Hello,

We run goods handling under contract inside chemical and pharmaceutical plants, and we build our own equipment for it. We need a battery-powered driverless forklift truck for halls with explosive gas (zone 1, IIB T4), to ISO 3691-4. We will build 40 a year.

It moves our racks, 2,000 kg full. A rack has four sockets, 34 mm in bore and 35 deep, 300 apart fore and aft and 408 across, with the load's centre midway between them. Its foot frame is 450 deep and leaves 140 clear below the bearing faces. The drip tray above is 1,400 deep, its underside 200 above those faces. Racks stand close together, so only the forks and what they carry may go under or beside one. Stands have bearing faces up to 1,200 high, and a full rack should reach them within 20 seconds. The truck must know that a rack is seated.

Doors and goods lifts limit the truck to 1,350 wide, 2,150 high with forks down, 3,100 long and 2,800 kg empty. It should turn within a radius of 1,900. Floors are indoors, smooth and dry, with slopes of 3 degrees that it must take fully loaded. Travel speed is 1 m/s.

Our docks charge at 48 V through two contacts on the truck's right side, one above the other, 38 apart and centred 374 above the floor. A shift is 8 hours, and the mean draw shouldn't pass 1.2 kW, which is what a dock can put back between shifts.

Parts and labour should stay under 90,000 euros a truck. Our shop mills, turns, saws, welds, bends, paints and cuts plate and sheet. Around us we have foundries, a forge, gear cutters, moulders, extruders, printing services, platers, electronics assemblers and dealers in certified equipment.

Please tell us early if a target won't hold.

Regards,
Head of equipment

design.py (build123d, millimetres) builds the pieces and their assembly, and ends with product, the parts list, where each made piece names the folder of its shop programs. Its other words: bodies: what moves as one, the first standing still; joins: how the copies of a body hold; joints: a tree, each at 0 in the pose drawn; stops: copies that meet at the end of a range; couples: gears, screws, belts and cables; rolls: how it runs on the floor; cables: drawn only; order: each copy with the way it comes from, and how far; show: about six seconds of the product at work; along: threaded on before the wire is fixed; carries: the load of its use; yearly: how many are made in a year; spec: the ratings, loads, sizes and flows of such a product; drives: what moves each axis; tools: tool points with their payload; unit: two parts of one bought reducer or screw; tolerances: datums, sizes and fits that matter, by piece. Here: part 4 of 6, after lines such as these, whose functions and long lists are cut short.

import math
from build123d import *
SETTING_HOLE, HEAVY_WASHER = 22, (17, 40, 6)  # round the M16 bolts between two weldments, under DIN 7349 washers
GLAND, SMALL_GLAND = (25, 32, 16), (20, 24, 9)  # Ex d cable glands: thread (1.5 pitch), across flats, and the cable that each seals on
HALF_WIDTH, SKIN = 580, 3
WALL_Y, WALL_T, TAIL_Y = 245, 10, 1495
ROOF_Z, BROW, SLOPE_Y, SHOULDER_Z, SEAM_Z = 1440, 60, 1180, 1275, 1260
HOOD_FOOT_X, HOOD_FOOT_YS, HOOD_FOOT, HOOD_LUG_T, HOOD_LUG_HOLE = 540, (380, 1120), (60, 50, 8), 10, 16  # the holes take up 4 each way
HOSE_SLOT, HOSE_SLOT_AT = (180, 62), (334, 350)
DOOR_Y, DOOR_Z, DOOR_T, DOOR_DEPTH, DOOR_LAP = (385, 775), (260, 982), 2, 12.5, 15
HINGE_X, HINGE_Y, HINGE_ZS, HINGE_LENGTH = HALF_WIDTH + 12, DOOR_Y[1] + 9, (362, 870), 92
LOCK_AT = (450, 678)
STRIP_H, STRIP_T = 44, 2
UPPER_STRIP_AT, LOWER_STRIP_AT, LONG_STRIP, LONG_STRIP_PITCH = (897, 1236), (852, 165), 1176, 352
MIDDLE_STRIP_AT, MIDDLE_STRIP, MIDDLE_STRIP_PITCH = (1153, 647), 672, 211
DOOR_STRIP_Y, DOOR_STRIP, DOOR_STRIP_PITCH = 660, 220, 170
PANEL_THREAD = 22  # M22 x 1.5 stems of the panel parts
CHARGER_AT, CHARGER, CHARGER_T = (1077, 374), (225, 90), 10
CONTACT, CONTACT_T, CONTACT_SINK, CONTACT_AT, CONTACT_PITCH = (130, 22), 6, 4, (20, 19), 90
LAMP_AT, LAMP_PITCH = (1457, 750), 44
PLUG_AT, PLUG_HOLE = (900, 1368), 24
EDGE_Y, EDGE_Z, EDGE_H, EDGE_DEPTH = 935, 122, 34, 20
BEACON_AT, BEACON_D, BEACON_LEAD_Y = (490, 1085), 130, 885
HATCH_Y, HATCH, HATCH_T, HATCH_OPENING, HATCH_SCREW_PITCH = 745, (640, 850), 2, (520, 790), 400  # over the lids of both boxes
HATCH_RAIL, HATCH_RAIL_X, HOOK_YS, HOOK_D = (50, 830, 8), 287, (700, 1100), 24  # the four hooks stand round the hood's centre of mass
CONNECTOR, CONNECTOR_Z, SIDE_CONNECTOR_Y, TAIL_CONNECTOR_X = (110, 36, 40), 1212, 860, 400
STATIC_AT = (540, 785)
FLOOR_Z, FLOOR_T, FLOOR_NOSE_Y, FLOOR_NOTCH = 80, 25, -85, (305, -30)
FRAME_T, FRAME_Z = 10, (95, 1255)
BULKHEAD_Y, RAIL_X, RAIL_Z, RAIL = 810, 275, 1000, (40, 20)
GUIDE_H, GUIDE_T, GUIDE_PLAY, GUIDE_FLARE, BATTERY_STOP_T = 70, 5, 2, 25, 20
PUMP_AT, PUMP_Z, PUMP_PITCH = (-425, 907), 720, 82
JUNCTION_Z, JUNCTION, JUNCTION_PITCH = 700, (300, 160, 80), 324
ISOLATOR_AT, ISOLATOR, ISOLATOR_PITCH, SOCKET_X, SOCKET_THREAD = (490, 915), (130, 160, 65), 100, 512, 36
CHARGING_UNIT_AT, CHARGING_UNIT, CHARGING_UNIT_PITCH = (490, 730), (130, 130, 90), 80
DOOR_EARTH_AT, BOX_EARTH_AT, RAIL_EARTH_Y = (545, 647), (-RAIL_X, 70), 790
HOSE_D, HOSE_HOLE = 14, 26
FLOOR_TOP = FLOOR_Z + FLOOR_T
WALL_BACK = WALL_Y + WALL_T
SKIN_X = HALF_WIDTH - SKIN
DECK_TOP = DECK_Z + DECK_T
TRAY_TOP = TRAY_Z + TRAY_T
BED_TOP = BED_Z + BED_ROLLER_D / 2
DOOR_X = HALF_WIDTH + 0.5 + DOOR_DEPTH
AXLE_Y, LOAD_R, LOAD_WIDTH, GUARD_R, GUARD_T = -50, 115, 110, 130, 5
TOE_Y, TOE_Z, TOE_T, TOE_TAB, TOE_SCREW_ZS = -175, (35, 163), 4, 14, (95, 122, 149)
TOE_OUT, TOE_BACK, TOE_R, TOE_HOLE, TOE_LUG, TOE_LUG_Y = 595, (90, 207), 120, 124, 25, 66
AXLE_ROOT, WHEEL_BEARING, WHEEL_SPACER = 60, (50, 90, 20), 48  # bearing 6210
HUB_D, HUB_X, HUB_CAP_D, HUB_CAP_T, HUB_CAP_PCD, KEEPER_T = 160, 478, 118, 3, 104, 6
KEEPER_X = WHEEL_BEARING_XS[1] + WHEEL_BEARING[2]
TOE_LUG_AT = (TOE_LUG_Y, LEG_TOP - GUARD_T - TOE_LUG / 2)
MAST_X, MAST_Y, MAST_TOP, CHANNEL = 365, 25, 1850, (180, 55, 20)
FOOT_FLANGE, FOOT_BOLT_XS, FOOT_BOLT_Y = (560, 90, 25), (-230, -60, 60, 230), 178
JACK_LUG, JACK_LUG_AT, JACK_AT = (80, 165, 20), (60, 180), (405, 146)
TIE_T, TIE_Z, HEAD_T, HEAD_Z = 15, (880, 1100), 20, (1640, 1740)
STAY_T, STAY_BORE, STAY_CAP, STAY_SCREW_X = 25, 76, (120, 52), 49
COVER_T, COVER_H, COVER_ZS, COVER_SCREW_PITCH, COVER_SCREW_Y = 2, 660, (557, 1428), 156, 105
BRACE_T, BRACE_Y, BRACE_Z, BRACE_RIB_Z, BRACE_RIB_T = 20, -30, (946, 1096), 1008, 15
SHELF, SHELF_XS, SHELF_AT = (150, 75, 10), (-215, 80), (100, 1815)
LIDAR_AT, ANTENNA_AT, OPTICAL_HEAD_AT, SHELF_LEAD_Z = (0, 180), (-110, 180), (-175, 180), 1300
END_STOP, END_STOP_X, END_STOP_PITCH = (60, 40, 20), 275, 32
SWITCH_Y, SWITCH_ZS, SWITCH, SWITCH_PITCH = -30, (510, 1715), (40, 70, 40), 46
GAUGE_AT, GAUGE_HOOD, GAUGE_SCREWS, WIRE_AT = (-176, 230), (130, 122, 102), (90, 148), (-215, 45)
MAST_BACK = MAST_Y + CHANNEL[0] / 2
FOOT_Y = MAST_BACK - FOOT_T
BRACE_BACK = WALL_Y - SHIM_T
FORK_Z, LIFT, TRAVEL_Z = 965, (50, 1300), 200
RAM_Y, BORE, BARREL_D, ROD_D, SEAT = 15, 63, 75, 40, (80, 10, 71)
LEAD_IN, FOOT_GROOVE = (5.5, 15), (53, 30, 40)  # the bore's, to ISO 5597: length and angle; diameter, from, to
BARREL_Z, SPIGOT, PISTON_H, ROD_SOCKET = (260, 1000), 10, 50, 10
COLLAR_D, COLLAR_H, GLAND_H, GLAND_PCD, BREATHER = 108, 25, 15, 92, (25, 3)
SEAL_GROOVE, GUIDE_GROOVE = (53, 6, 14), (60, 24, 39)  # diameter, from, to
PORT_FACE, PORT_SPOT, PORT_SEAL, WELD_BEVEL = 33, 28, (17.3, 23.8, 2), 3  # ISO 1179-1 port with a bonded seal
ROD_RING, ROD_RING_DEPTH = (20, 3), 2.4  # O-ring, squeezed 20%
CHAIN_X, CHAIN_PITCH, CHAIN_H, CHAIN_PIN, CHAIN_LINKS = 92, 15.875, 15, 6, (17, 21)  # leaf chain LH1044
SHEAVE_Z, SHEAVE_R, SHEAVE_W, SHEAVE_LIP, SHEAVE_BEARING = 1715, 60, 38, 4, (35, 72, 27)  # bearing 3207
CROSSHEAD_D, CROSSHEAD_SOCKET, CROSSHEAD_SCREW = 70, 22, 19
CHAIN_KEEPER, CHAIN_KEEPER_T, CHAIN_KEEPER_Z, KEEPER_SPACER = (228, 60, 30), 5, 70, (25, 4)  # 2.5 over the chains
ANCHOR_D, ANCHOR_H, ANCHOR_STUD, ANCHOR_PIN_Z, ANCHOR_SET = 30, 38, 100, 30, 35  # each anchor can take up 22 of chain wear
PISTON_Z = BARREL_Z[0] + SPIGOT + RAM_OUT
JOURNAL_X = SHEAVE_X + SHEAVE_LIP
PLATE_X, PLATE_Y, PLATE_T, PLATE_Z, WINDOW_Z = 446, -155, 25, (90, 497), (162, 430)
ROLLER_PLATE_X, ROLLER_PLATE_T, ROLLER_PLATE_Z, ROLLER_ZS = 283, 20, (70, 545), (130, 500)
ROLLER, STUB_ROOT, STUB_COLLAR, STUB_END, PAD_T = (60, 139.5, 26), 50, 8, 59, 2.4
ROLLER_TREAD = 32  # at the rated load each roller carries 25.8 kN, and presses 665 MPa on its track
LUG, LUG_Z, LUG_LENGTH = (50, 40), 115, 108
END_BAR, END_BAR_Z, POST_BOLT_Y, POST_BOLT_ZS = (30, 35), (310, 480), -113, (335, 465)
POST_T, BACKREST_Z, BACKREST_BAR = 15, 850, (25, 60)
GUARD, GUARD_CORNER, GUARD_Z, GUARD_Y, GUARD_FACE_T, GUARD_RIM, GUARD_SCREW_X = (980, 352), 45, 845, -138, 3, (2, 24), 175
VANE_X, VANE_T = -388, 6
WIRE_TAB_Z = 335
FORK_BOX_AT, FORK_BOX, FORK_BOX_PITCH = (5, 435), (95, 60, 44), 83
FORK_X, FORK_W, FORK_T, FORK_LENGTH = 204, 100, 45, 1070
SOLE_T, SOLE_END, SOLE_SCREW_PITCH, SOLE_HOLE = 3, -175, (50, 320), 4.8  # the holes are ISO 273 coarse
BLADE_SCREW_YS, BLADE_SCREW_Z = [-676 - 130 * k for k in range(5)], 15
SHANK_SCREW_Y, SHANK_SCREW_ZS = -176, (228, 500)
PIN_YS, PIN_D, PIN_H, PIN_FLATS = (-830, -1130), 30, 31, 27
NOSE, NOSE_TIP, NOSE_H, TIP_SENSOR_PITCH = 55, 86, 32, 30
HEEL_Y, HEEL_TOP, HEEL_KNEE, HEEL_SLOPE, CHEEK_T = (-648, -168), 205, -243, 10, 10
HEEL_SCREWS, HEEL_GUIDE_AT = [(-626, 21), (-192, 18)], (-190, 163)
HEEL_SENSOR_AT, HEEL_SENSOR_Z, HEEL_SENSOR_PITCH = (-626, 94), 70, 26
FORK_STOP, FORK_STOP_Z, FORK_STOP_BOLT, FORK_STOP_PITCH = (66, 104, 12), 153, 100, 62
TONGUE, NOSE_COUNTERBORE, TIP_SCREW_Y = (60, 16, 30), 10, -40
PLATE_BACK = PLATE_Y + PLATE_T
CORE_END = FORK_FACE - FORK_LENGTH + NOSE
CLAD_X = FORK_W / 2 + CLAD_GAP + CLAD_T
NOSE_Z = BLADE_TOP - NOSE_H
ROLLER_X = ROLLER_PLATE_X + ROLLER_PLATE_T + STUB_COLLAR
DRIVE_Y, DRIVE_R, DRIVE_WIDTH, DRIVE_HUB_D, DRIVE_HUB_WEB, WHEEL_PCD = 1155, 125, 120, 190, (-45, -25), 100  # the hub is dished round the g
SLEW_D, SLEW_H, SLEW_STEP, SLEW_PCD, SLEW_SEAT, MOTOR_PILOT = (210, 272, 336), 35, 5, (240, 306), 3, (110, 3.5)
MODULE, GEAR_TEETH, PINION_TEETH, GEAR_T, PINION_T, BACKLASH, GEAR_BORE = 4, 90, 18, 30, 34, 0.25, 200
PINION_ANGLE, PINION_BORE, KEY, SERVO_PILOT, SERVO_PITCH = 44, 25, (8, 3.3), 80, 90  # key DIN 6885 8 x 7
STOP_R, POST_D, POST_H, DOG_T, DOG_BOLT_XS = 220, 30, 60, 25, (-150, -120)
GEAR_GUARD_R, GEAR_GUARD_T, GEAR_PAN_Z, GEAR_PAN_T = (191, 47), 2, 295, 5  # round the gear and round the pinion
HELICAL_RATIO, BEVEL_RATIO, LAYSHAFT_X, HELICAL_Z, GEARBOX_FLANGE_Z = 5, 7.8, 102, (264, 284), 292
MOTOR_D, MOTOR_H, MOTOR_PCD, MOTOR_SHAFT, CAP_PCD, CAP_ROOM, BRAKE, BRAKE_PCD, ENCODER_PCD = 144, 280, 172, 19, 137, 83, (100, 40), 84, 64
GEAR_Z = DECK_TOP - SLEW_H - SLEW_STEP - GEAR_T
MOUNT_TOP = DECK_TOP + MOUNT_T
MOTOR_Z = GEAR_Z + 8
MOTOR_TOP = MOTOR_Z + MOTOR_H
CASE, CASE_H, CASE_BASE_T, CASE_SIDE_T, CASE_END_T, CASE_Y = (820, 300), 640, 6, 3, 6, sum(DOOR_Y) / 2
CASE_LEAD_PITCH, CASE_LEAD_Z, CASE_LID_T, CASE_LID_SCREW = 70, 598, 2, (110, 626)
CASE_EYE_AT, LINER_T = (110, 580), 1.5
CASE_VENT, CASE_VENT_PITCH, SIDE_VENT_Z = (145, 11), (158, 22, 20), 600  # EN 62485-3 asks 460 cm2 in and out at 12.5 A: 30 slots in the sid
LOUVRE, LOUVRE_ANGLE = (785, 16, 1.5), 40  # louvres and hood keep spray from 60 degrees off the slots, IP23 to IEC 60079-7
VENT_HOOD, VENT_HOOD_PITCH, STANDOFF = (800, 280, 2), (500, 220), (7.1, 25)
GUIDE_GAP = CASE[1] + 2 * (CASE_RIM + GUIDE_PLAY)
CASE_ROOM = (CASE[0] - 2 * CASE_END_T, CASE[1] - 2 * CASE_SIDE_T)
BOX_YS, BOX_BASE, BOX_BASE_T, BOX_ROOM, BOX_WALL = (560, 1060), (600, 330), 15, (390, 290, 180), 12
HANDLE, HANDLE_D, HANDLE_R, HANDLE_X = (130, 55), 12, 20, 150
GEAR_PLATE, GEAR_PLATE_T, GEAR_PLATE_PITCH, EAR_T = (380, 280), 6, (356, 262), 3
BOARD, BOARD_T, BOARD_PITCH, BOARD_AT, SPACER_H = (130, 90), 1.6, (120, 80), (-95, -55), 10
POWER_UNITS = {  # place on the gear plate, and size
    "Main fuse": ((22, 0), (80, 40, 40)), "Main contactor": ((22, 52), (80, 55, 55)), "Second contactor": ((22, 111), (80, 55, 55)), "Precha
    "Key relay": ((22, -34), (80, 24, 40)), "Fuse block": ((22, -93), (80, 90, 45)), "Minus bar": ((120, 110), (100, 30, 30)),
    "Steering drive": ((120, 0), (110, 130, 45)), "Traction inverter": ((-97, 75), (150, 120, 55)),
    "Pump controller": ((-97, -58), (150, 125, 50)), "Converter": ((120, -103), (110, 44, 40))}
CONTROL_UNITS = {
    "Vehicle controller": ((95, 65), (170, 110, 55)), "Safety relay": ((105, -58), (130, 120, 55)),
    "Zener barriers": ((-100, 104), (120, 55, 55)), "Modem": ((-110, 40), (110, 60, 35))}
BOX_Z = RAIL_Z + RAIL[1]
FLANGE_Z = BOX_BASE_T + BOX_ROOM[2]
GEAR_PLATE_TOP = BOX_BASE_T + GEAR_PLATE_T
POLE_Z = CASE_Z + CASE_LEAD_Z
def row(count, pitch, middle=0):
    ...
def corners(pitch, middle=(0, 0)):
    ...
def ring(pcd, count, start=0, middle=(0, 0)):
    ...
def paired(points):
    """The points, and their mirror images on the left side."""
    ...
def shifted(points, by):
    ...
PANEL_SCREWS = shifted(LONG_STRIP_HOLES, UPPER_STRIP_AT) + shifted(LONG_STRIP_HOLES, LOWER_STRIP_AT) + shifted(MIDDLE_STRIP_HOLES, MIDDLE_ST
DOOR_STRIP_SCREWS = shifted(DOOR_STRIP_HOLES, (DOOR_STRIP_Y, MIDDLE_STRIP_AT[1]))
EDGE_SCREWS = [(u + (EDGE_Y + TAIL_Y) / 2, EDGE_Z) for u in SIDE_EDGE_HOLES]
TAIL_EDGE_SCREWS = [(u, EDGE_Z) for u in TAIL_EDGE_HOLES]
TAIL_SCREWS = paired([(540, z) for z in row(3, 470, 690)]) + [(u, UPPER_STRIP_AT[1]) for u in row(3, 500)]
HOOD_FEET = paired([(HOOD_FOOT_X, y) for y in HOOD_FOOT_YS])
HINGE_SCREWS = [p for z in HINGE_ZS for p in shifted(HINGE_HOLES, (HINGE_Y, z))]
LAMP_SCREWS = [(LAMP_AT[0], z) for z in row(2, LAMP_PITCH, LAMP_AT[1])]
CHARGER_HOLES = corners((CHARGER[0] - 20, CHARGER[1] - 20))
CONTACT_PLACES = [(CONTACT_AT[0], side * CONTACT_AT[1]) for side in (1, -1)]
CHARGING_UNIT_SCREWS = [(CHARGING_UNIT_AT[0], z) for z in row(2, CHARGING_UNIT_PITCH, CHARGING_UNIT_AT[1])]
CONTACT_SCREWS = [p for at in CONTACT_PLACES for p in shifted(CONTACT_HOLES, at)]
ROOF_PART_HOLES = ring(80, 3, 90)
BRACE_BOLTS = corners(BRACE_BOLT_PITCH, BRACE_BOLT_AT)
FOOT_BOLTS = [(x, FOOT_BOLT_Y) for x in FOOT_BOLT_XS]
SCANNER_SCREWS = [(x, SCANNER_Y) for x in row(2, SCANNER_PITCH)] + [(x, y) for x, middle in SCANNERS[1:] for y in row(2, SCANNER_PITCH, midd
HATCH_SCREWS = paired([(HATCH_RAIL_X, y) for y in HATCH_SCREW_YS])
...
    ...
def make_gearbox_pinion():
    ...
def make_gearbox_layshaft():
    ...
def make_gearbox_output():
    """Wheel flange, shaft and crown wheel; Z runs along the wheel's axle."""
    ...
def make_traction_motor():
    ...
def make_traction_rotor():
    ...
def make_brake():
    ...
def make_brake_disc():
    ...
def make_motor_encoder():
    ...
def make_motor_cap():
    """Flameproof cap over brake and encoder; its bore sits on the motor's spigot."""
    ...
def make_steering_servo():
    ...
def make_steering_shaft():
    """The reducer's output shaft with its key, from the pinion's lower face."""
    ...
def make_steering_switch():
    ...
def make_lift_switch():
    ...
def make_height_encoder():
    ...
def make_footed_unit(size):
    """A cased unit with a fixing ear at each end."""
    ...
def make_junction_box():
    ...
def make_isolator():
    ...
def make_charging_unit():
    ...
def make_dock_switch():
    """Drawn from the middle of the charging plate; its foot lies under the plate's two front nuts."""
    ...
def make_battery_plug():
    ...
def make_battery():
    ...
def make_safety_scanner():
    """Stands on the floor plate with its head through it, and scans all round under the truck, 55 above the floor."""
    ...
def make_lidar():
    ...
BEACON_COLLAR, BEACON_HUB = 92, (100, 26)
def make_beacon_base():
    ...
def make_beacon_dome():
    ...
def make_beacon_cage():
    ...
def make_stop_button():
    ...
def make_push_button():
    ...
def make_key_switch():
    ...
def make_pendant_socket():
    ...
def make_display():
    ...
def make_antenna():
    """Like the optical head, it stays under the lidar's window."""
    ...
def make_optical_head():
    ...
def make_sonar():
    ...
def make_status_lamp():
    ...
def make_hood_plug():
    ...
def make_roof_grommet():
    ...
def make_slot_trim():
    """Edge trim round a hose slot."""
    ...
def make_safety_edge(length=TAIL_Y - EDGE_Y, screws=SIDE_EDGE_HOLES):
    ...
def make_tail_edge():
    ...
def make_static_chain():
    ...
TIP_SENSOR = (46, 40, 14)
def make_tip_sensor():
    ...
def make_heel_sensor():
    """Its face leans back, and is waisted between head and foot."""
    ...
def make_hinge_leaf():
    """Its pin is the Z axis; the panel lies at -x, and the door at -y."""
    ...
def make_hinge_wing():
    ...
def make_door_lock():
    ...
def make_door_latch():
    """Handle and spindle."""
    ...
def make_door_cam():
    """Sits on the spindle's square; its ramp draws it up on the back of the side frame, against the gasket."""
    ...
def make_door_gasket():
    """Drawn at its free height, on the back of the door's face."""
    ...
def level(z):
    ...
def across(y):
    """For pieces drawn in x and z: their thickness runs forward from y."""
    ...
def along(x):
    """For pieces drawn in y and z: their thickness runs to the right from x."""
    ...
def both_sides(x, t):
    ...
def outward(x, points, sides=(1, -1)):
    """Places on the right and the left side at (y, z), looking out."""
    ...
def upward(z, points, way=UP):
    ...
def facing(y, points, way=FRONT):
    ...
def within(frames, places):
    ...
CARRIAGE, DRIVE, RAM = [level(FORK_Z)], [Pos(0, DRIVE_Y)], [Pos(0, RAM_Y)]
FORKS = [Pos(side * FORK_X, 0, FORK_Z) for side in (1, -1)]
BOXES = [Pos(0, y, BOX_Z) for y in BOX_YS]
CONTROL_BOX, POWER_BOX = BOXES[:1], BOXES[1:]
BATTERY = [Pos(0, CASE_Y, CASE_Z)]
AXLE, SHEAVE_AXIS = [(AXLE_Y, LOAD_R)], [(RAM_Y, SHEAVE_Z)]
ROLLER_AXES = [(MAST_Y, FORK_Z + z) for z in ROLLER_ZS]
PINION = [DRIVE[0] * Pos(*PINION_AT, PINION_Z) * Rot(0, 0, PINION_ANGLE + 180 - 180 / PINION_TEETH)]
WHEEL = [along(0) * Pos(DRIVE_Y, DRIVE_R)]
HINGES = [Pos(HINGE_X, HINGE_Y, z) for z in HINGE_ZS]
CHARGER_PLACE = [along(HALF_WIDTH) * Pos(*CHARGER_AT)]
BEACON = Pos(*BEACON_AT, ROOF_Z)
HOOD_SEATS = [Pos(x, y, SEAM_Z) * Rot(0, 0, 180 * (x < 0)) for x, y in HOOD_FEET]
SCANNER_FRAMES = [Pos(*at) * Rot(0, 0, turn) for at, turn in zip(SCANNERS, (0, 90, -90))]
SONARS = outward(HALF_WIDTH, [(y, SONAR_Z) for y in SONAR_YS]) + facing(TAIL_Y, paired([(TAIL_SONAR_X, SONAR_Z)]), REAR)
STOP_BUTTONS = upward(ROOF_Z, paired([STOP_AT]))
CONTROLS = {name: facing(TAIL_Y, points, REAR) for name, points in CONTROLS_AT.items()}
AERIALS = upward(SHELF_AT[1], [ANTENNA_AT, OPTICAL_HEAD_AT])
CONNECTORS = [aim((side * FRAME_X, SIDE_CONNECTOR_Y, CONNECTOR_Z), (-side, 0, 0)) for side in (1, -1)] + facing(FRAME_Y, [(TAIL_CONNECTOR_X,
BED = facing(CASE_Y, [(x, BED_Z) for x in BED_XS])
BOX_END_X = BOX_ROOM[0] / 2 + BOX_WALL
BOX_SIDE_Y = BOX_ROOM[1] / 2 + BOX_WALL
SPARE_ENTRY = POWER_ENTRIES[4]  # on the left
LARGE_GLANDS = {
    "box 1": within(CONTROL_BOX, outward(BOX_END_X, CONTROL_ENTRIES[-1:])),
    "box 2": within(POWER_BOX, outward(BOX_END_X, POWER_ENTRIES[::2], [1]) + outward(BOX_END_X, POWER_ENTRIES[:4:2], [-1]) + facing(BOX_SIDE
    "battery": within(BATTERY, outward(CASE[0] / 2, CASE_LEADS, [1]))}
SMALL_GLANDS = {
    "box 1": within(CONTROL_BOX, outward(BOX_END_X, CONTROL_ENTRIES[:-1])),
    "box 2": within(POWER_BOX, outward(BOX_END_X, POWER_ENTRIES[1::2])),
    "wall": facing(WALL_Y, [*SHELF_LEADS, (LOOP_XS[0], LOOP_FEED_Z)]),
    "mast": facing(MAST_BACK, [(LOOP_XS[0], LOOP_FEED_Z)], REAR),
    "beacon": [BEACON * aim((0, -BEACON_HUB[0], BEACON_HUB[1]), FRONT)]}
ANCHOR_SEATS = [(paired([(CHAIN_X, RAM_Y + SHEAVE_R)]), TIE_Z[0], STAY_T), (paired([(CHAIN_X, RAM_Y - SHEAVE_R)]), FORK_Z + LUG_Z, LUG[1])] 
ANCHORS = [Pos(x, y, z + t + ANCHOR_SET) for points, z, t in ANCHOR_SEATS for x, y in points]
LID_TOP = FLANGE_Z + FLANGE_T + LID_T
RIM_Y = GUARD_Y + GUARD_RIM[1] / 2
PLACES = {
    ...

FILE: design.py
    "Sheave circlip": outward(JOURNAL_X + SHEAVE_BEARING[2] + 0.07, SHEAVE_AXIS),
    "Keeper spacer": within(RAM, [level(SHEAVE_Z + CROSSHEAD_SCREW)]),
    "Chain keeper": within(RAM, [level(SHEAVE_Z + CHAIN_KEEPER_Z)]),
    "Chain anchor": ANCHORS,
    "Anchor nut": [aim((x, y, z), DOWN) for points, z, t in ANCHOR_SEATS for x, y in points],
    "Anchor lock nut": [Pos(x, y, z + t) for points, z, t in ANCHOR_SEATS for x, y in points],
    "Chain pin": within(ANCHORS, [aim((-ANCHOR_D / 2, 0, ANCHOR_PIN_Z), LEFT)]),
    "Pin clip": within(ANCHORS, [aim((PIN_GROOVE_Z + 0.025 - ANCHOR_D / 2, 0, ANCHOR_PIN_Z), RIGHT)]),
    "Mast chain end": within(ANCHORS[:2], [level(ANCHOR_PIN_Z)]),
    "Carriage chain end": within(ANCHORS[2:], [level(ANCHOR_PIN_Z)]),
    "Carriage plate": within(CARRIAGE, [across(PLATE_BACK)]),
    "Roller plate": within(CARRIAGE, both_sides(ROLLER_PLATE_X, ROLLER_PLATE_T)),
    "Roller stub": outward(ROLLER_PLATE_X, ROLLER_AXES),
    "Mast roller inner ring": outward(ROLLER_X, ROLLER_AXES),
    "Mast roller": outward(ROLLER_X, ROLLER_AXES),
    "Roller circlip": outward(ROLLER_X + ROLLER[2] + 0.07, ROLLER_AXES),
    "Thrust pad": outward(ROLLER_PLATE_X + STUB_END, ROLLER_AXES),
    "Chain lug": upward(FORK_Z + LUG_Z, paired([(CHAIN_X, PLATE_BACK)])),
    "End bar": upward(FORK_Z, paired([(PLATE_X - END_BAR[0] / 2, PLATE_BACK)])),
    "Switch vane": within(CARRIAGE, [along(VANE_X)]),
    "Wire tab": [Pos(*WIRE_AT, FORK_Z + WIRE_TAB_Z)],
    "Fork junction box": within(CARRIAGE, [aim((ROLLER_PLATE_X, *FORK_BOX_AT), LEFT)]),
    "Backrest post": within(CARRIAGE, both_sides(PLATE_X, POST_T)),
    "Backrest bar": [Pos(0, GUARD_Y, FORK_Z + BACKREST_Z)],
    "Guard face": facing(GUARD_Y, [(0, FORK_Z + GUARD_Z)]),
    "Guard rim": within(facing(RIM_Y, [(0, FORK_Z + GUARD_Z)]), [Rot(0, 0, 0), Rot(0, 0, 180)]),
    "Fork": within(FORKS, [along(0)]),
    "Fork stop": within(FORKS, [aim((side * FORK_STOP_BOLT, PLATE_Y, FORK_STOP_Z), FRONT) * Rot(0, 0, 90 - 90 * side) for side in (1, -1)]),
    "Blade cladding": FORKS,
    "Shank cladding": FORKS,
    "Fork nose": within(FORKS, [Pos(0, CORE_END, NOSE_Z)]),
    "Fork sole": within(FORKS, [Rot(0, 180, 0)]),
    "Tip sensor": within(FORKS, [aim((0, CORE_END - NOSE / 2, NOSE_Z), DOWN)]),
    "Locating pin": within(FORKS, upward(FORK_T, [(0, y) for y in PIN_YS])),
    "Heel cheek": within(FORKS, both_sides(FORK_W / 2, CHEEK_T)),
    "Cheek shoulder screw, thread lock": within(FORKS, outward(FORK_W / 2, [HEEL_GUIDE_AT])),
    "Heel cover": within(FORKS, [along(0)]),
    "Heel bracket": within(FORKS, [across(HEEL_SENSOR_AT[0])]),
    "Heel sensor": within(FORKS, [Pos(0, HEEL_SENSOR_AT[0], HEEL_SENSOR_Z)]),
    "Mounting plate": within(DRIVE, [level(DECK_TOP)]),
    "Slewing inner ring": within(DRIVE, [level(DECK_TOP - SLEW_H)]),
    "Slewing outer ring": within(DRIVE, [level(GEAR_Z + GEAR_T)]),
    "Steering gear": within(DRIVE, [level(GEAR_Z)]),
    "Steering pinion": PINION,
    "Steering shaft": PINION,
    "Pinion keeper": within(PINION, [level(-KEEPER_T)]),
    "Steering servo": within(DRIVE, upward(MOUNT_TOP, [PINION_AT])),
    "Gear pan": within(DRIVE, [level(GEAR_PAN_Z) * Rot(0, 0, PINION_ANGLE)]),
    "Gear guard": within([DRIVE[0] * level((GEAR_PAN_Z + GEAR_PAN_T + DECK_TOP) / 2) * Rot(0, 0, PINION_ANGLE)], [Rot(0, 0, 0), Rot(180, 0, 0)]),
    "Stop post": within(DRIVE, upward(DECK_TOP, STOP_POSTS)),
    "Steering switch": within(DRIVE, upward(MOUNT_TOP, STEER_SWITCHES)),
    "Stop dog": [across(DRIVE_Y)],
    "Gearbox case": DRIVE,
    "Gearbox pinion": DRIVE,
    "Gearbox layshaft": [Pos(LAYSHAFT_X, DRIVE_Y)],
    "Gearbox output": WHEEL,
    "Drive hub": WHEEL,
    "Drive tyre band": within(WHEEL, [level(-DRIVE_WIDTH / 2)]),
    "Drive tyre": within(WHEEL, [level(-DRIVE_WIDTH / 2)]),
    "Traction motor": within(DRIVE, [level(MOTOR_Z)]),
    "Traction rotor": within(DRIVE, [level(MOTOR_Z)]),
    "Brake": within(DRIVE, [level(MOTOR_TOP)]),
    "Brake disc": within(DRIVE, [level(MOTOR_TOP + 0.3)]),
    "Motor encoder": within(DRIVE, [level(MOTOR_TOP + BRAKE[1])]),
    "Motor cap": within(DRIVE, [level(MOTOR_TOP)]),
    "Pump unit": [Pos(*PUMP_AT, PUMP_Z)],
    "Safety scanner": within(SCANNER_FRAMES, [level(FLOOR_TOP)]),
    "Junction box": facing(WALL_BACK, [(0, JUNCTION_Z)], REAR),
    "Connector": CONNECTORS,
    "Isolator": facing(BULKHEAD_Y, [ISOLATOR_AT]),
    "Charging unit": facing(BULKHEAD_Y + FRAME_T, [CHARGING_UNIT_AT], REAR),
    "Battery plug": facing(BULKHEAD_Y - ISOLATOR[2], [(SOCKET_X, POLE_Z)]),
    "Case base": [Pos(0, CASE_Y, BED_TOP)],
    "Case side": within(BATTERY, [across(CASE[1] / 2), across(CASE_SIDE_T - CASE[1] / 2)]),
    "Case end": within(BATTERY, [along(-CASE[0] / 2)]),
    "Case lead end": within(BATTERY, [along(CASE[0] / 2 - CASE_END_T)]),
    "Case lid": BATTERY,
    "Louvre": within(BATTERY, [Rot(0, 0, turn) * Pos(0, -CASE[1] / 2, z + CASE_VENT[1] / 2 + 1) * Rot(90 - LOUVRE_ANGLE, 0, 0) for turn in (0, 180) for z in SIDE_VENT_ZS]),
    "Hood standoff": within(BATTERY, upward(CASE_H + CASE_LID_T, corners(VENT_HOOD_PITCH))),
    "Vent hood": within(BATTERY, [level(CASE_H + CASE_LID_T + STANDOFF[1])]),
    "Floor liner": BATTERY,
    "Side liner": within(BATTERY, [across(CASE_ROOM[1] / 2), across(LINER_T - CASE_ROOM[1] / 2)]),
    "End liner": within(BATTERY, [along(-CASE_ROOM[0] / 2)]),
    "Lead end liner": within(BATTERY, [along(CASE_ROOM[0] / 2 - LINER_T)]),
    "Lid liner": within(BATTERY, [level(CASE_H + CASE_LID_T - LINER_T)]),
    "Battery": within(BATTERY, [level(LINER_T)]),
    "Box base": BOXES,
    "Box side": within(CONTROL_BOX, [across(BOX_SIDE_Y)]) + within(BOXES, [across(BOX_WALL - BOX_SIDE_Y)]),
    "Gland side": within(POWER_BOX, [across(BOX_SIDE_Y)]),
    "Box end": within(POWER_BOX, both_sides(BOX_ROOM[0] / 2, BOX_WALL)),
    "Control box end": within(CONTROL_BOX, both_sides(BOX_ROOM[0] / 2, BOX_WALL)),
    "Box flange": within(BOXES, [level(FLANGE_Z)]),
    "Box lid": within(BOXES, [aim((0, 0, LID_TOP), DOWN)]),
    "Lid handle": within(BOXES, upward(LID_TOP, paired([(HANDLE_X, 0)]))),
    "Cable gland": sum(LARGE_GLANDS.values(), []),
    "Small gland": sum(SMALL_GLANDS.values(), []),
    "Stopping plug": within(POWER_BOX, outward(BOX_END_X, [SPARE_ENTRY], [-1])),
    "Power plate": within(POWER_BOX, [level(BOX_BASE_T)]),
    "Control plate": within(CONTROL_BOX, [level(BOX_BASE_T)]),
    **{name: within(box, upward(GEAR_PLATE_TOP, [at])) for box, units in ((POWER_BOX, POWER_UNITS), (CONTROL_BOX, CONTROL_UNITS)) for name, (at, _) in units.items()},
    "Board spacer": within(CONTROL_BOX, upward(GEAR_PLATE_TOP, corners(BOARD_PITCH, BOARD_AT))),
    "IO board": within(CONTROL_BOX, upward(GEAR_PLATE_TOP + SPACER_H, [BOARD_AT])),
    "Side panel": [along(SKIN_X)],
    "Left panel": [along(-HALF_WIDTH)],
    "Tail panel": [across(TAIL_Y)],
    "Roof": [level(0)],
    "Hood cheek": both_sides(SKIN_X, SKIN),
    "Hood foot": HOOD_SEATS,
    "Hood lug": HOOD_SEATS,
    "Hood washer": upward(SEAM_Z - HOOD_LUG_T, HOOD_FEET, DOWN),
    "Hatch rail": upward(ROOF_Z - SKIN - HATCH_RAIL[2], paired([(HATCH_RAIL_X, HATCH_Y)])),
    "Hatch": [Pos(0, HATCH_Y, ROOF_Z)],
    "Hood plug": outward(HALF_WIDTH, [PLUG_AT]),
    "Roof grommet": upward(ROOF_Z, [(BEACON_AT[0], BEACON_LEAD_Y)]),
    "Slot trim": facing(WALL_Y, paired([HOSE_SLOT_AT])),
    "Long strip": outward(HALF_WIDTH, [UPPER_STRIP_AT, LOWER_STRIP_AT]),
    "Middle strip": outward(HALF_WIDTH, [MIDDLE_STRIP_AT]),
    "Door": [along(DOOR_X)],
    "Door gasket": [along(DOOR_X)],
    "Door strip": outward(DOOR_X, [(DOOR_STRIP_Y, MIDDLE_STRIP_AT[1])], [1]),
    "Hinge leaf": HINGES,
    "Hinge wing": HINGES,
    "Door lock": outward(DOOR_X, [LOCK_AT], [1]),
    "Door latch": outward(DOOR_X, [LOCK_AT], [1]),
    "Door cam": outward(DOOR_X, [LOCK_AT], [1]),
    "Charging plate": CHARGER_PLACE,
    "Dock switch": within(CHARGER_PLACE, [level(-SKIN)]),
    "Charging contact": within(CHARGER_PLACE, upward(CHARGER_T - CONTACT_SINK, CONTACT_PLACES)),
    "Sonar": SONARS,
    "Stop button": STOP_BUTTONS,
    **CONTROLS,
    "Antenna": AERIALS[:1],
    "Optical head": AERIALS[1:],
    "Panel nut": within(SONARS + STOP_BUTTONS + sum(CONTROLS.values(), []), [aim((0, 0, -SKIN), DOWN)]) + within(AERIALS, [aim((0, 0, -SHELF[2]), DOWN)])
    + [aim((DOOR_X - DOOR_T, *LOCK_AT), LEFT)],
    "Charger nut": within(CHARGER_PLACE, upward(-SKIN - EAR_T, CHARGER_HOLES[::2], DOWN) + upward(-SKIN, CHARGER_HOLES[1::2], DOWN) + upward(0, CONTACT_SCREWS, DOWN)),
    "Door strip nut": [aim((DOOR_X - DOOR_T, y, z), LEFT) for y, z in DOOR_STRIP_SCREWS],
    "Status lamp": outward(HALF_WIDTH, [LAMP_AT]),
    "Side safety edge": outward(HALF_WIDTH, [((EDGE_Y + TAIL_Y) / 2, EDGE_Z)]),
    "Tail safety edge": facing(TAIL_Y, [(0, EDGE_Z)], REAR),
    "Navigation lidar": upward(SHELF_AT[1], [LIDAR_AT]),
    "Beacon base": [BEACON],
    "Beacon dome": [BEACON * level(BEACON_COLLAR)],
    "Beacon cage": [BEACON * level(BEACON_COLLAR)],
}

CAP, BUTTON, SUNK, HEX, GRUB = "ISO4762", "ISO7380", "ISO10642", "ISO4017", "ISO4026"
JACK_SCREW, SET_SCREW = 120, 16
SCREWS = {  # standard, size, length, and where the heads bear
    "Toe screw, thread lock": (BUTTON, 5, 16, within(PLACES["Toe tab"], upward(TOE_T, [(0, z) for z in TOE_SCREW_ZS]))),
    "Toe lug screw, thread lock": (BUTTON, 6, 12, outward(TOE_OUT, [TOE_LUG_AT])),
    "Axle bolt, thread lock": (HEX, 12, 25, outward(KEEPER_X + KEEPER_T, AXLE)),
    "Hub cap screw, thread lock": (BUTTON, 5, 10, outward(HUB_X + LOAD_WIDTH + HUB_CAP_T, ring(HUB_CAP_PCD, 4, 45, AXLE[0]))),
    "Static chain screw, thread lock": (BUTTON, 6, 12, upward(FLOOR_Z - 2, [STATIC_AT], DOWN)),
    "Foot bolt": (CAP, 16, 55, upward(FLOOR_TOP + FOOT_FLANGE[2] + HEAVY_WASHER[2], FOOT_BOLTS)),
    "Jack screw": (HEX, 16, JACK_SCREW, upward(FLOOR_TOP + JACK_SCREW, paired([JACK_AT]))),
    "Cylinder set screw, thread lock": (GRUB, 8, SET_SCREW, outward(FOOT_GROOVE[0] / 2 + SET_SCREW, [(RAM_Y, FLOOR_TOP + sum(FOOT_GROOVE[1:]) / 2)], [-1])),
    "Stay screw, thread lock": (CAP, 10, 70, facing(RAM_Y - STAY_CAP[1], paired([(STAY_SCREW_X, TIE_Z[0] + STAY_T / 2)]))),
    "Brace bolt": (CAP, 16, 60, facing(BRACE_BACK - BRACE_T - HEAVY_WASHER[2], paired(BRACE_BOLTS))),
    "Mast cover screw, thread lock": (BUTTON, 6, 12, outward(MAST_X + COVER_T, [(COVER_SCREW_Y, middle + z) for middle in COVER_ZS for z in COVER_HOLES])),
    "Gauge hood screw, thread lock": (BUTTON, 5, 12, facing(FOOT_Y - 2, corners(GAUGE_SCREWS, GAUGE_AT))),
    "Height encoder screw": (CAP, 6, 25, facing(MAST_BACK, shifted(GAUGE_HOLES, GAUGE_AT), REAR)),
    "End stop screw": (CAP, 10, 25, upward(HEAD_Z[1] + END_STOP[2] - 10, END_STOP_SCREWS)),
    "Lift switch screw": (CAP, 5, 50, outward(MAST_X + SWITCH[2], [(SWITCH_Y, z) for middle in SWITCH_ZS for z in row(2, SWITCH_PITCH, middle)], [-1])),
    "Rod guide screw": (CAP, 8, 30, within(RAM, upward(BARREL_Z[1] + GLAND_H, ring(GLAND_PCD, 4, 45)))),
    "Piston screw, thread lock": (CAP, 16, 50, within(RAM, [aim((0, 0, PISTON_Z + 17), DOWN)])),
    "Crosshead screw, thread lock": (CAP, 16, 120, within(RAM, [level(SHEAVE_Z + CHAIN_KEEPER_Z + CHAIN_KEEPER_T)])),
    "Fork stop screw": (CAP, 12, 25, within(CARRIAGE, facing(PLATE_Y - FORK_STOP[2], FORK_STOP_BOLTS))),
    "Post screw": (CAP, 12, 40, within(CARRIAGE, outward(PLATE_X + POST_T, [(POST_BOLT_Y, z) for z in POST_BOLT_ZS]))),
    "Guard screw, thread lock": (BUTTON, 5, 10, within(CARRIAGE, facing(GUARD_Y - GUARD_FACE_T, paired([(GUARD_SCREW_X, BACKREST_Z)])))),
    "Cladding screw, thread lock": (BUTTON, 5, 10, within(FORKS, outward(CLAD_X, [(y, BLADE_SCREW_Z) for y in BLADE_SCREW_YS] + [(SHANK_SCREW_Y, z) for z in SHANK_SCREW_ZS]))),
    "Cheek screw, thread lock": (BUTTON, 6, 20, within(FORKS, outward(FORK_W / 2 + CHEEK_T, HEEL_SCREWS + [HEEL_SENSOR_AT]))),
    "Nose screw, thread lock": (CAP, 8, 30, within(FORKS, facing(CORE_END - NOSE + NOSE_COUNTERBORE, [(0, NOSE_Z + NOSE_H / 2)]))),
    "Tip sensor screw": (CAP, 4, 16, within(FORKS, upward(NOSE_Z - TIP_SENSOR[2] + 5, shifted(TIP_SCREWS, (0, CORE_END)), DOWN))),
    "Heel sensor screw": (BUTTON, 5, 20, within(FORKS, upward(HEEL_SENSOR_Z - 12, [(x, HEEL_SENSOR_AT[0]) for x in row(2, HEEL_SENSOR_PITCH)], DOWN))),

    "Sole screw, thread lock": (SUNK, 4, 10, within(FORKS, upward(-SOLE_T, SOLE_SCREWS, DOWN))),
    "Fork box screw": (BUTTON, 5, 12, within(PLACES["Fork junction box"], upward(EAR_T, ears((0, 0), FORK_BOX)))),
    "Mount bolt": (CAP, 16, 40, within(DRIVE, upward(MOUNT_TOP, MOUNT_BOLTS))),
    "Inner ring screw": (CAP, 10, 40, within(DRIVE, upward(MOUNT_TOP, SLEW_BOLTS[0]))),
    "Outer ring screw, thread lock": (CAP, 10, 70, within(DRIVE, upward(GEAR_Z + GEAR_T + SLEW_H - 11, SLEW_BOLTS[1]))),
    "Servo screw": (CAP, 8, 30, within(DRIVE, upward(MOUNT_TOP + 12, corners((SERVO_PITCH, SERVO_PITCH), PINION_AT)))),
    "Pinion screw, thread lock": (BUTTON, 8, 20, within(PINION, [aim((0, 0, -KEEPER_T), DOWN)])),
    "Stop post screw": (CAP, 12, 40, within(DRIVE, upward(MOUNT_TOP, STOP_POSTS))),
    "Gear pan screw, thread lock": (CAP, 5, 110, within(DRIVE, upward(MOUNT_TOP, GEAR_PAN_SCREWS))),
    "Dog screw, thread lock": (CAP, 10, 40, within(DRIVE, upward(GEARBOX_FLANGE_Z - 25, [(x, 0) for x in DOG_BOLT_XS], DOWN))),
    "Wheel bolt, thread lock": (CAP, 12, 35, within(WHEEL, upward(DRIVE_HUB_WEB[0], ring(WHEEL_PCD, 6), DOWN))),
    "Motor screw, thread lock": (CAP, 8, 25, within(DRIVE, upward(MOTOR_Z + 12, ring(MOTOR_PCD, 4, 45)))),
    "Brake screw, thread lock": (CAP, 5, 50, within(DRIVE, upward(MOTOR_TOP + BRAKE[1], ring(BRAKE_PCD, 3)))),
    "Encoder screw": (CAP, 3, 8, within(DRIVE, upward(MOTOR_TOP + BRAKE[1] + 3, ring(ENCODER_PCD, 2, 90)))),
    "Motor cap screw": (CAP, 6, 20, within(DRIVE, upward(MOTOR_TOP + 12, ring(CAP_PCD, 4)))),
    "Scanner screw": (CAP, 6, 20, upward(FLOOR_TOP + 6, SCANNER_SCREWS)),
    "Pump screw": (CAP, 10, 25, facing(BULKHEAD_Y, PUMP_SCREWS)),
    "Isolator screw": (CAP, 6, 20, facing(BULKHEAD_Y + FRAME_T, [(ISOLATOR_AT[0], z) for z in row(2, ISOLATOR_PITCH, ISOLATOR_AT[1])], REAR)),
    "Charging unit screw": (CAP, 6, 20, facing(BULKHEAD_Y, CHARGING_UNIT_SCREWS)),
    "Junction box screw": (BUTTON, 6, 12, facing(WALL_BACK + EAR_T, JUNCTION_SCREWS, REAR)),
    "Connector screw": (BUTTON, 5, 12, within(CONNECTORS, upward(EAR_T, ears((0, 0), CONNECTOR)))),
    "Spindle screw, thread lock": (HEX, 8, 16, within(BED, [aim((0, 0, side * (GUIDE_GAP / 2 + GUIDE_T)), (0, 0, side)) for side in (1, -1)])),
    "Case bolt": (CAP, 10, 80, upward(TRAY_TOP + GUIDE_H, shifted(CASE_BOLTS, (0, CASE_Y)))),
    "Case lid screw, thread lock": (BUTTON, 5, 10, within(BATTERY, outward(CASE[0] / 2 + CASE_LID_T, paired([CASE_LID_SCREW])))),
    "Vent hood screw, thread lock": (BUTTON, 5, 10, within(PLACES["Vent hood"], upward(VENT_HOOD[2], corners(VENT_HOOD_PITCH)))),
    "Box bolt": (CAP, 12, 35, within(BOXES, upward(BOX_BASE_T, BOX_BOLTS))),
    "Earth screw": (CAP, 6, 10, facing(BULKHEAD_Y, [DOOR_EARTH_AT]) + upward(BOX_Z, [(-RAIL_X, RAIL_EARTH_Y)]) + within(BOXES, upward(BOX_BASE_T, [BOX_EARTH_AT]))),
    "Lid bolt": (CAP, 10, 35, within(BOXES, upward(LID_TOP, LID_BOLTS))),
    "Gear plate screw": (BUTTON, 5, 12, within(BOXES, upward(GEAR_PLATE_TOP, corners(GEAR_PLATE_PITCH)))),
    "Unit screw": (CAP, 5, 8, [place for box, units in ((CONTROL_BOX, CONTROL_UNITS), (POWER_BOX, POWER_UNITS))
                               for unit in units.values() for place in within(box, upward(GEAR_PLATE_TOP + EAR_T, ears(*unit)))]),
    "Board screw": (CAP, 3, 6, within(CONTROL_BOX, upward(GEAR_PLATE_TOP + SPACER_H + BOARD_T, corners(BOARD_PITCH, BOARD_AT)))),
    "Strip screw, thread lock": (BUTTON, 6, 16, outward(HALF_WIDTH + STRIP_T, PANEL_SCREWS)),
    "Tail screw, thread lock": (BUTTON, 6, 12, facing(TAIL_Y, TAIL_SCREWS, REAR)),
    "Edge screw": (BUTTON, 6, 16, outward(HALF_WIDTH + 4, EDGE_SCREWS) + facing(TAIL_Y + 4, TAIL_EDGE_SCREWS, REAR)),
    "Door strip screw": (BUTTON, 6, 12, outward(DOOR_X + STRIP_T, DOOR_STRIP_SCREWS, [1])),
    "Hinge screw": (CAP, 6, 20, outward(HINGE_X - 6, HINGE_SCREWS, [1])),
    "Lamp screw": (CAP, 4, 16, outward(HALF_WIDTH + 4, LAMP_SCREWS)),
    "Charger screw": (BUTTON, 6, 25, within(CHARGER_PLACE, upward(CHARGER_T, CHARGER_HOLES))),
    "Contact screw": (SUNK, 6, 20, within(CHARGER_PLACE, upward(CHARGER_T - CONTACT_SINK + CONTACT_T, CONTACT_SCREWS))),
    "Roof screw, thread lock": (BUTTON, 6, 12, upward(ROOF_Z - SKIN, shifted(ROOF_PART_HOLES, BEACON_AT), DOWN)),
    "Lidar screw, thread lock": (BUTTON, 6, 20, upward(SHELF_AT[1] - SHELF[2], shifted(ROOF_PART_HOLES, LIDAR_AT), DOWN)),
    "Hatch screw": (BUTTON, 6, 12, upward(ROOF_Z + HATCH_T, HATCH_SCREWS)),
    "Hood screw, thread lock": (CAP, 8, 25, upward(SEAM_Z - HOOD_LUG_T - WIDE_WASHER[2], HOOD_FEET, DOWN)),
}
PLACES.update({name: places for name, (*_, places) in SCREWS.items()})


def placed(piece, name):
    return [place * piece for place in PLACES[name]]


def screws(name):
    return placed(make_screw(*SCREWS[name][:3]), name)


if __name__ == "__main__":
    assembly = Compound(children=[
        *placed(make_floor_plate(), "Floor plate"),  # Floor plate
        *placed(make_scanner_guard(), "Scanner guard"),  # Scanner guard
        *placed(make_front_wall(), "Front wall"),  # Front wall
        *placed(make_brace_pad(), "Brace pad"),  # Brace pad
        *placed(make_side_frame(), "Side frame"),  # Side frame
        *placed(make_rear_frame(), "Rear frame"),  # Rear frame
        *placed(make_bulkhead(), "Bulkhead"),  # Bulkhead
        *placed(make_drive_web(), "Drive web"),  # Drive web
        *placed(make_drive_deck(), "Drive deck"),  # Drive deck
        *placed(make_box_rail(), "Box rail"),  # Box rail
        *placed(make_battery_tray(), "Battery tray"),  # Battery tray
        *placed(make_battery_guide(), "Battery guide"),  # Battery guide
        *placed(make_battery_stop(), "Battery stop"),  # Battery stop
        *placed(make_battery_clamp(), "Battery clamp"),  # Battery clamp
        *placed(make_bed_spindle(), "Bed spindle"),  # Bed spindle
        *placed(make_bed_roller(), "Bed roller"),  # Bed roller
        *placed(make_ballast_slab(), "Ballast slab"),  # Ballast slab
        *placed(make_upper_slab(), "Upper slab"),  # Upper slab
        *placed(make_tie_rod(), "Tie rod"),  # Tie rod
        *placed(make_ring(*WASHER[20]), "Tie washer"),  # Tie washer
        *placed(make_nut(20), "Tie nut"),  # Tie nut
        *placed(make_leg_plate(), "Leg plate"),  # Leg plate
        *placed(make_wheel_guard(), "Wheel guard"),  # Wheel guard
        *placed(make_leg_side(), "Leg side"),  # Leg side
        *placed(make_toe_lug(), "Toe lug"),  # Toe lug
        *placed(make_toe_guard(), "Toe guard"),  # Toe guard
        *placed(make_left_toe_guard(), "Left toe guard"),  # Left toe guard
        *placed(make_toe_tab(), "Toe tab"),  # Toe tab
        *placed(make_stub_axle(), "Stub axle"),  # Stub axle
        *placed(make_load_hub(), "Load hub"),  # Load hub
        *placed(make_tyre_band(HUB_D, LOAD_WIDTH), "Load tyre band"),  # Load tyre band
        *placed(make_tyre(HUB_D, LOAD_R, LOAD_WIDTH), "Load tyre"),  # Load tyre
        *placed(make_inner_ring(WHEEL_BEARING), "Wheel bearing inner ring"),  # Wheel bearing inner ring
        *placed(make_outer_ring(WHEEL_BEARING), "Wheel bearing outer ring"),  # Wheel bearing outer ring
        *placed(make_wheel_spacer(), "Wheel spacer"),  # Wheel spacer
        *placed(make_wheel_keeper(), "Wheel keeper"),  # Wheel keeper
        *placed(make_hub_cap(), "Hub cap"),  # Hub cap
        *placed(make_static_chain(), "Static chain"),  # Static chain
        *placed(make_mast_locator(), "Mast locator"),  # Mast locator
        *placed(make_cylinder_seat(), "Cylinder seat"),  # Cylinder seat
        *placed(make_buffer(), "Buffer"),  # Buffer
        *placed(make_upright(), "Upright"),  # Upright
        *placed(make_left_upright(), "Left upright"),  # Left upright
        *placed(make_mast_foot(), "Mast foot"),  # Mast foot
        *placed(make_foot_flange(), "Foot flange"),  # Foot flange
        *placed(make_ring(*HEAVY_WASHER), "Foot washer"),  # Foot washer
        *placed(make_jack_lug(), "Jack lug"),  # Jack lug
        *placed(make_nut(16), "Jack nut"),  # Jack nut
        *placed(make_mast_tie(), "Mast tie"),  # Mast tie
        *placed(make_mast_head(), "Mast head"),  # Mast head
        *placed(make_lidar_shelf(), "Lidar shelf"),  # Lidar shelf
        *placed(make_end_stop(), "End stop"),  # End stop
        *placed(make_cylinder_stay(), "Cylinder stay"),  # Cylinder stay
        *placed(make_stay_cap(), "Stay cap"),  # Stay cap
        *placed(make_brace_arm(), "Brace arm"),  # Brace arm
        *placed(make_brace_rib(), "Brace rib"),  # Brace rib
        *placed(make_brace_flange(), "Brace flange"),  # Brace flange
        *placed(make_brace_shim(), "Brace shim"),  # Brace shim
        *placed(make_ring(*HEAVY_WASHER), "Brace washer"),  # Brace washer
        *placed(make_mast_cover(), "Mast cover"),  # Mast cover
        *placed(make_height_encoder(), "Height encoder"),  # Height encoder
        *placed(make_gauge_hood(), "Gauge hood"),  # Gauge hood
        *placed(make_lift_switch(), "Lift switch"),  # Lift switch
        *placed(make_cylinder_base(), "Cylinder base"),  # Cylinder base
        *placed(make_barrel(), "Cylinder barrel"),  # Cylinder barrel
        *placed(make_barrel_collar(), "Barrel collar"),  # Barrel collar
        *placed(make_rod_guide(), "Rod guide"),  # Rod guide
        *placed(make_ring(ROD_D, 48, 7), "Rod wiper"),  # Rod wiper
        *placed(make_piston(), "Piston"),  # Piston
        *placed(make_ring(SEAL_GROOVE[0], BORE + 1.4, 7), "Piston seal"),  # Piston seal
        *placed(make_circlip(GUIDE_GROOVE[0], BORE - 0.06, 14.8), "Guide ring"),  # Guide ring
        *placed(make_piston_rod(), "Piston rod"),  # Piston rod
        *placed(make_o_ring(*ROD_RING), "Rod O-ring"),  # Rod O-ring
        *placed(make_ring(*PORT_SEAL), "Port seal"),  # Port seal
        *placed(make_burst_valve(), "Burst valve"),  # Burst valve
        *placed(make_bush(HOSE_HOLE, 18), "Hose bush"),  # Hose bush
        *placed(make_crosshead(), "Crosshead"),  # Crosshead
        *placed(make_sheave(), "Sheave"),  # Sheave
        *placed(make_inner_ring(SHEAVE_BEARING), "Sheave bearing inner ring"),  # Sheave bearing inner ring
        *placed(make_outer_ring(SHEAVE_BEARING), "Sheave bearing outer ring"),  # Sheave bearing outer ring
        *placed(make_circlip(33, 41, 1.5), "Journal circlip"),  # Journal circlip
        *placed(make_circlip(64, 75, 2.5), "Sheave circlip"),  # Sheave circlip
        *placed(make_keeper_spacer(), "Keeper spacer"),  # Keeper spacer
        *placed(make_chain_keeper(), "Chain keeper"),  # Chain keeper
        *placed(make_chain_anchor(), "Chain anchor"),  # Chain anchor
        *placed(make_nut(16), "Anchor nut"),  # Anchor nut
        *placed(make_nut(16, height=8), "Anchor lock nut"),  # Anchor lock nut
        *placed(make_chain_pin(), "Chain pin"),  # Chain pin
        *placed(make_pin_clip(), "Pin clip"),  # Pin clip
        *placed(make_chain_end(CHAIN_LINKS[0]), "Mast chain end"),  # Mast chain end
        *placed(make_chain_end(CHAIN_LINKS[1]), "Carriage chain end"),  # Carriage chain end
        *placed(make_carriage_plate(), "Carriage plate"),  # Carriage plate
        *placed(make_roller_plate(), "Roller plate"),  # Roller plate
        *placed(make_roller_stub(), "Roller stub"),  # Roller stub
        *placed(make_inner_ring(ROLLER), "Mast roller inner ring"),  # Mast roller inner ring
        *placed(make_outer_ring((*ROLLER[:2], ROLLER_TREAD)), "Mast roller"),  # Mast roller
        *placed(make_circlip(57, 69, 2), "Roller circlip"),  # Roller circlip
        *placed(make_thrust_pad(), "Thrust pad"),  # Thrust pad
        *placed(make_chain_lug(), "Chain lug"),  # Chain lug
        *placed(make_end_bar(), "End bar"),  # End bar
        *placed(make_switch_vane(), "Switch vane"),  # Switch vane
        *placed(make_wire_tab(), "Wire tab"),  # Wire tab
        *placed(make_footed_unit(FORK_BOX), "Fork junction box"),  # Fork junction box
        *placed(make_backrest_post(), "Backrest post"),  # Backrest post
        *placed(make_backrest_bar(), "Backrest bar"),  # Backrest bar
        *placed(make_guard_face(), "Guard face"),  # Guard face
        *placed(make_guard_rim(), "Guard rim"),  # Guard rim
        *placed(make_fork(), "Fork"),  # Fork
        *placed(make_fork_stop(), "Fork stop"),  # Fork stop
        *placed(make_blade_cladding(), "Blade cladding"),  # Blade cladding
        *placed(make_shank_cladding(), "Shank cladding"),  # Shank cladding
        *placed(make_fork_nose(), "Fork nose"),  # Fork nose
        *placed(make_fork_sole(), "Fork sole"),  # Fork sole
        *placed(make_tip_sensor(), "Tip sensor"),  # Tip sensor
        *placed(make_locating_pin(), "Locating pin"),  # Locating pin
        *placed(make_heel_cheek(), "Heel cheek"),  # Heel cheek
        *placed(make_shoulder_screw(), "Cheek shoulder screw, thread lock"),  # Cheek shoulder screw, thread lock
        *placed(make_heel_cover(), "Heel cover"),  # Heel cover
        *placed(make_heel_bracket(), "Heel bracket"),  # Heel bracket
        *placed(make_heel_sensor(), "Heel sensor"),  # Heel sensor
        *placed(make_mounting_plate(), "Mounting plate"),  # Mounting plate
        *placed(make_slewing_inner_ring(), "Slewing inner ring"),  # Slewing inner ring
        *placed(make_slewing_outer_ring(), "Slewing outer ring"),  # Slewing outer ring
        *placed(make_steering_gear(), "Steering gear"),  # Steering gear
        *placed(make_steering_pinion(), "Steering pinion"),  # Steering pinion
        *placed(make_steering_shaft(), "Steering shaft"),  # Steering shaft
        *placed(make_pinion_keeper(), "Pinion keeper"),  # Pinion keeper
        *placed(make_steering_servo(), "Steering servo"),  # Steering servo
        *placed(make_gear_pan(), "Gear pan"),  # Gear pan
        *placed(make_gear_guard(), "Gear guard"),  # Gear guard
        *placed(make_stop_post(), "Stop post"),  # Stop post
        *placed(make_steering_switch(), "Steering switch"),  # Steering switch
        *placed(make_stop_dog(), "Stop dog"),  # Stop dog
        *placed(make_gearbox_case(), "Gearbox case"),  # Gearbox case
        *placed(make_gearbox_pinion(), "Gearbox pinion"),  # Gearbox pinion
        *placed(make_gearbox_layshaft(), "Gearbox layshaft"),  # Gearbox layshaft
        *placed(make_gearbox_output(), "Gearbox output"),  # Gearbox output
        *placed(make_drive_hub(), "Drive hub"),  # Drive hub
        *placed(make_tyre_band(DRIVE_HUB_D, DRIVE_WIDTH), "Drive tyre band"),  # Drive tyre band
        *placed(make_tyre(DRIVE_HUB_D, DRIVE_R, DRIVE_WIDTH), "Drive tyre"),  # Drive tyre
        *placed(make_traction_motor(), "Traction motor"),  # Traction motor
        *placed(make_traction_rotor(), "Traction rotor"),  # Traction rotor
        *placed(make_brake(), "Brake"),  # Brake
        *placed(make_brake_disc(), "Brake disc"),  # Brake disc
        *placed(make_motor_encoder(), "Motor encoder"),  # Motor encoder
        *placed(make_motor_cap(), "Motor cap"),  # Motor cap
        *placed(make_pump_unit(), "Pump unit"),  # Pump unit
        *placed(make_safety_scanner(), "Safety scanner"),  # Safety scanner
        *placed(make_junction_box(), "Junction box"),  # Junction box
        *placed(make_footed_unit(CONNECTOR), "Connector"),  # Connector
        *placed(make_isolator(), "Isolator"),  # Isolator
        *placed(make_charging_unit(), "Charging unit"),  # Charging unit
        *placed(make_battery_plug(), "Battery plug"),  # Battery plug
        *placed(make_case_base(), "Case base"),  # Case base
        *placed(make_case_side(), "Case side"),  # Case side
        *placed(make_case_end(), "Case end"),  # Case end
        *placed(make_case_lead_end(), "Case lead end"),  # Case lead end
        *placed(make_case_lid(), "Case lid"),  # Case lid
        *placed(make_louvre(), "Louvre"),  # Louvre
        *placed(make_ring(5, *STANDOFF), "Hood standoff"),  # Hood standoff
        *placed(make_vent_hood(), "Vent hood"),  # Vent hood
        *placed(make_floor_liner(), "Floor liner"),  # Floor liner
        *placed(make_side_liner(), "Side liner"),  # Side liner
        *placed(make_end_liner(), "End liner"),  # End liner
        *placed(make_lead_end_liner(), "Lead end liner"),  # Lead end liner
        *placed(make_lid_liner(), "Lid liner"),  # Lid liner
        *placed(make_battery(), "Battery"),  # Battery
        *placed(make_box_base(), "Box base"),  # Box base
        *placed(make_box_side(), "Box side"),  # Box side
        *placed(make_gland_side(), "Gland side"),  # Gland side
        *placed(make_box_end(), "Box end"),  # Box end
        *placed(make_control_box_end(), "Control box end"),  # Control box end
        *placed(make_box_flange(), "Box flange"),  # Box flange
        *placed(make_box_lid(), "Box lid"),  # Box lid
        *placed(make_lid_handle(), "Lid handle"),  # Lid handle
        *placed(make_gland(*GLAND), "Cable gland"),  # Cable gland
        *placed(make_gland(*SMALL_GLAND), "Small gland"),  # Small gland
        *placed(make_stopping_plug(), "Stopping plug"),  # Stopping plug
        *placed(make_gear_plate(), "Power plate"),  # Power plate
        *placed(make_control_plate(), "Control plate"),  # Control plate
        *placed(make_footed_unit(POWER_UNITS["Main fuse"][1]), "Main fuse"),  # Main fuse
        *placed(make_footed_unit(POWER_UNITS["Main contactor"][1]), "Main contactor"),  # Main contactor
        *placed(make_footed_unit(POWER_UNITS["Second contactor"][1]), "Second contactor"),  # Second contactor
        *placed(make_footed_unit(POWER_UNITS["Precharge relay"][1]), "Precharge relay"),  # Precharge relay
        *placed(make_footed_unit(POWER_UNITS["Key relay"][1]), "Key relay"),  # Key relay
        *placed(make_footed_unit(POWER_UNITS["Minus bar"][1]), "Minus bar"),  # Minus bar
        *placed(make_footed_unit(POWER_UNITS["Steering drive"][1]), "Steering drive"),  # Steering drive
        *placed(make_footed_unit(POWER_UNITS["Traction inverter"][1]), "Traction inverter"),  # Traction inverter
        *placed(make_footed_unit(POWER_UNITS["Fuse block"][1]), "Fuse block"),  # Fuse block
        *placed(make_footed_unit(POWER_UNITS["Pump controller"][1]), "Pump controller"),  # Pump controller
        *placed(make_footed_unit(POWER_UNITS["Converter"][1]), "Converter"),  # Converter
        *placed(make_footed_unit(CONTROL_UNITS["Vehicle controller"][1]), "Vehicle controller"),  # Vehicle controller
        *placed(make_footed_unit(CONTROL_UNITS["Safety relay"][1]), "Safety relay"),  # Safety relay
        *placed(make_footed_unit(CONTROL_UNITS["Zener barriers"][1]), "Zener barriers"),  # Zener barriers
        *placed(make_footed_unit(CONTROL_UNITS["Modem"][1]), "Modem"),  # Modem
        *placed(make_spacer(), "Board spacer"),  # Board spacer
        *placed(make_io_board(), "IO board"),  # IO board
        *placed(make_side_panel(), "Side panel"),  # Side panel
        *placed(make_left_panel(), "Left panel"),  # Left panel
        *placed(make_tail_panel(), "Tail panel"),  # Tail panel
        *placed(make_roof(), "Roof"),  # Roof
        *placed(make_hood_cheek(), "Hood cheek"),  # Hood cheek
        *placed(make_hood_foot(), "Hood foot"),  # Hood foot
        *placed(make_hood_lug(), "Hood lug"),  # Hood lug
        *placed(make_ring(*WIDE_WASHER), "Hood washer"),  # Hood washer
        *placed(make_hatch_rail(), "Hatch rail"),  # Hatch rail
        *placed(make_hatch(), "Hatch"),  # Hatch
        *placed(make_hood_plug(), "Hood plug"),  # Hood plug
        *placed(make_roof_grommet(), "Roof grommet"),  # Roof grommet
        *placed(make_slot_trim(), "Slot trim"),  # Slot trim
        *placed(make_long_strip(), "Long strip"),  # Long strip
        *placed(make_middle_strip(), "Middle strip"),  # Middle strip
        *placed(make_door(), "Door"),  # Door
        *placed(make_door_gasket(), "Door gasket"),  # Door gasket
        *placed(make_door_strip(), "Door strip"),  # Door strip
        *placed(make_hinge_leaf(), "Hinge leaf"),  # Hinge leaf
        *placed(make_hinge_wing(), "Hinge wing"),  # Hinge wing
        *placed(make_door_lock(), "Door lock"),  # Door lock
        *placed(make_door_latch(), "Door latch"),  # Door latch
        *placed(make_door_cam(), "Door cam"),  # Door cam
        *placed(make_charging_plate(), "Charging plate"),  # Charging plate
        *placed(make_dock_switch(), "Dock switch"),  # Dock switch
        *placed(make_charging_contact(), "Charging contact"),  # Charging contact
        *placed(make_sonar(), "Sonar"),  # Sonar
        *placed(make_stop_button(), "Stop button"),  # Stop button
        *placed(make_display(), "Display"),  # Display
        *placed(make_key_switch(), "Key switch"),  # Key switch

        *placed(make_push_button(), "Push button"),  # Push button
        *placed(make_pendant_socket(), "Pendant socket"),  # Pendant socket
        *placed(make_antenna(), "Antenna"),  # Antenna
        *placed(make_optical_head(), "Optical head"),  # Optical head
        *placed(make_nut(PANEL_THREAD, 27, 6), "Panel nut"),  # Panel nut
        *placed(make_lock_nut(), "Charger nut"),  # Charger nut
        *placed(make_lock_nut(), "Door strip nut"),  # Door strip nut
        *placed(make_status_lamp(), "Status lamp"),  # Status lamp
        *placed(make_safety_edge(), "Side safety edge"),  # Side safety edge
        *placed(make_tail_edge(), "Tail safety edge"),  # Tail safety edge
        *placed(make_lidar(), "Navigation lidar"),  # Navigation lidar
        *placed(make_beacon_base(), "Beacon base"),  # Beacon base
        *placed(make_beacon_dome(), "Beacon dome"),  # Beacon dome
        *placed(make_beacon_cage(), "Beacon cage"),  # Beacon cage
        *screws("Toe screw, thread lock"),  # Toe screw, thread lock
        *screws("Toe lug screw, thread lock"),  # Toe lug screw, thread lock
        *screws("Axle bolt, thread lock"),  # Axle bolt, thread lock
        *screws("Hub cap screw, thread lock"),  # Hub cap screw, thread lock
        *screws("Static chain screw, thread lock"),  # Static chain screw, thread lock
        *screws("Foot bolt"),  # Foot bolt
        *screws("Jack screw"),  # Jack screw
        *screws("Cylinder set screw, thread lock"),  # Cylinder set screw, thread lock
        *screws("Stay screw, thread lock"),  # Stay screw, thread lock
        *screws("Brace bolt"),  # Brace bolt
        *screws("Mast cover screw, thread lock"),  # Mast cover screw, thread lock
        *screws("Gauge hood screw, thread lock"),  # Gauge hood screw, thread lock
        *screws("Height encoder screw"),  # Height encoder screw
        *screws("End stop screw"),  # End stop screw
        *screws("Lift switch screw"),  # Lift switch screw
        *screws("Rod guide screw"),  # Rod guide screw
        *screws("Piston screw, thread lock"),  # Piston screw, thread lock
        *screws("Crosshead screw, thread lock"),  # Crosshead screw, thread lock
        *screws("Fork stop screw"),  # Fork stop screw
        *screws("Post screw"),  # Post screw
        *screws("Guard screw, thread lock"),  # Guard screw, thread lock
        *screws("Cladding screw, thread lock"),  # Cladding screw, thread lock
        *screws("Cheek screw, thread lock"),  # Cheek screw, thread lock
        *screws("Nose screw, thread lock"),  # Nose screw, thread lock
        *screws("Tip sensor screw"),  # Tip sensor screw
        *screws("Heel sensor screw"),  # Heel sensor screw
        *screws("Sole screw, thread lock"),  # Sole screw, thread lock
        *screws("Fork box screw"),  # Fork box screw
        *screws("Mount bolt"),  # Mount bolt
        *screws("Inner ring screw"),  # Inner ring screw
        *screws("Outer ring screw, thread lock"),  # Outer ring screw, thread lock
        *screws("Servo screw"),  # Servo screw
        *screws("Pinion screw, thread lock"),  # Pinion screw, thread lock
        *screws("Stop post screw"),  # Stop post screw
        *screws("Gear pan screw, thread lock"),  # Gear pan screw, thread lock
        *screws("Dog screw, thread lock"),  # Dog screw, thread lock
        *screws("Wheel bolt, thread lock"),  # Wheel bolt, thread lock
        *screws("Motor screw, thread lock"),  # Motor screw, thread lock
        *screws("Brake screw, thread lock"),  # Brake screw, thread lock
        *screws("Encoder screw"),  # Encoder screw
        *screws("Motor cap screw"),  # Motor cap screw
        *screws("Scanner screw"),  # Scanner screw
        *screws("Pump screw"),  # Pump screw
        *screws("Isolator screw"),  # Isolator screw
        *screws("Charging unit screw"),  # Charging unit screw
        *screws("Junction box screw"),  # Junction box screw
        *screws("Connector screw"),  # Connector screw
        *screws("Spindle screw, thread lock"),  # Spindle screw, thread lock
        *screws("Case bolt"),  # Case bolt
        *screws("Case lid screw, thread lock"),  # Case lid screw, thread lock
        *screws("Vent hood screw, thread lock"),  # Vent hood screw, thread lock
        *screws("Box bolt"),  # Box bolt
        *screws("Earth screw"),  # Earth screw
        *screws("Lid bolt"),  # Lid bolt
        *screws("Gear plate screw"),  # Gear plate screw
        *screws("Unit screw"),  # Unit screw
        *screws("Board screw"),  # Board screw
        *screws("Strip screw, thread lock"),  # Strip screw, thread lock
        *screws("Tail screw, thread lock"),  # Tail screw, thread lock
        *screws("Edge screw"),  # Edge screw
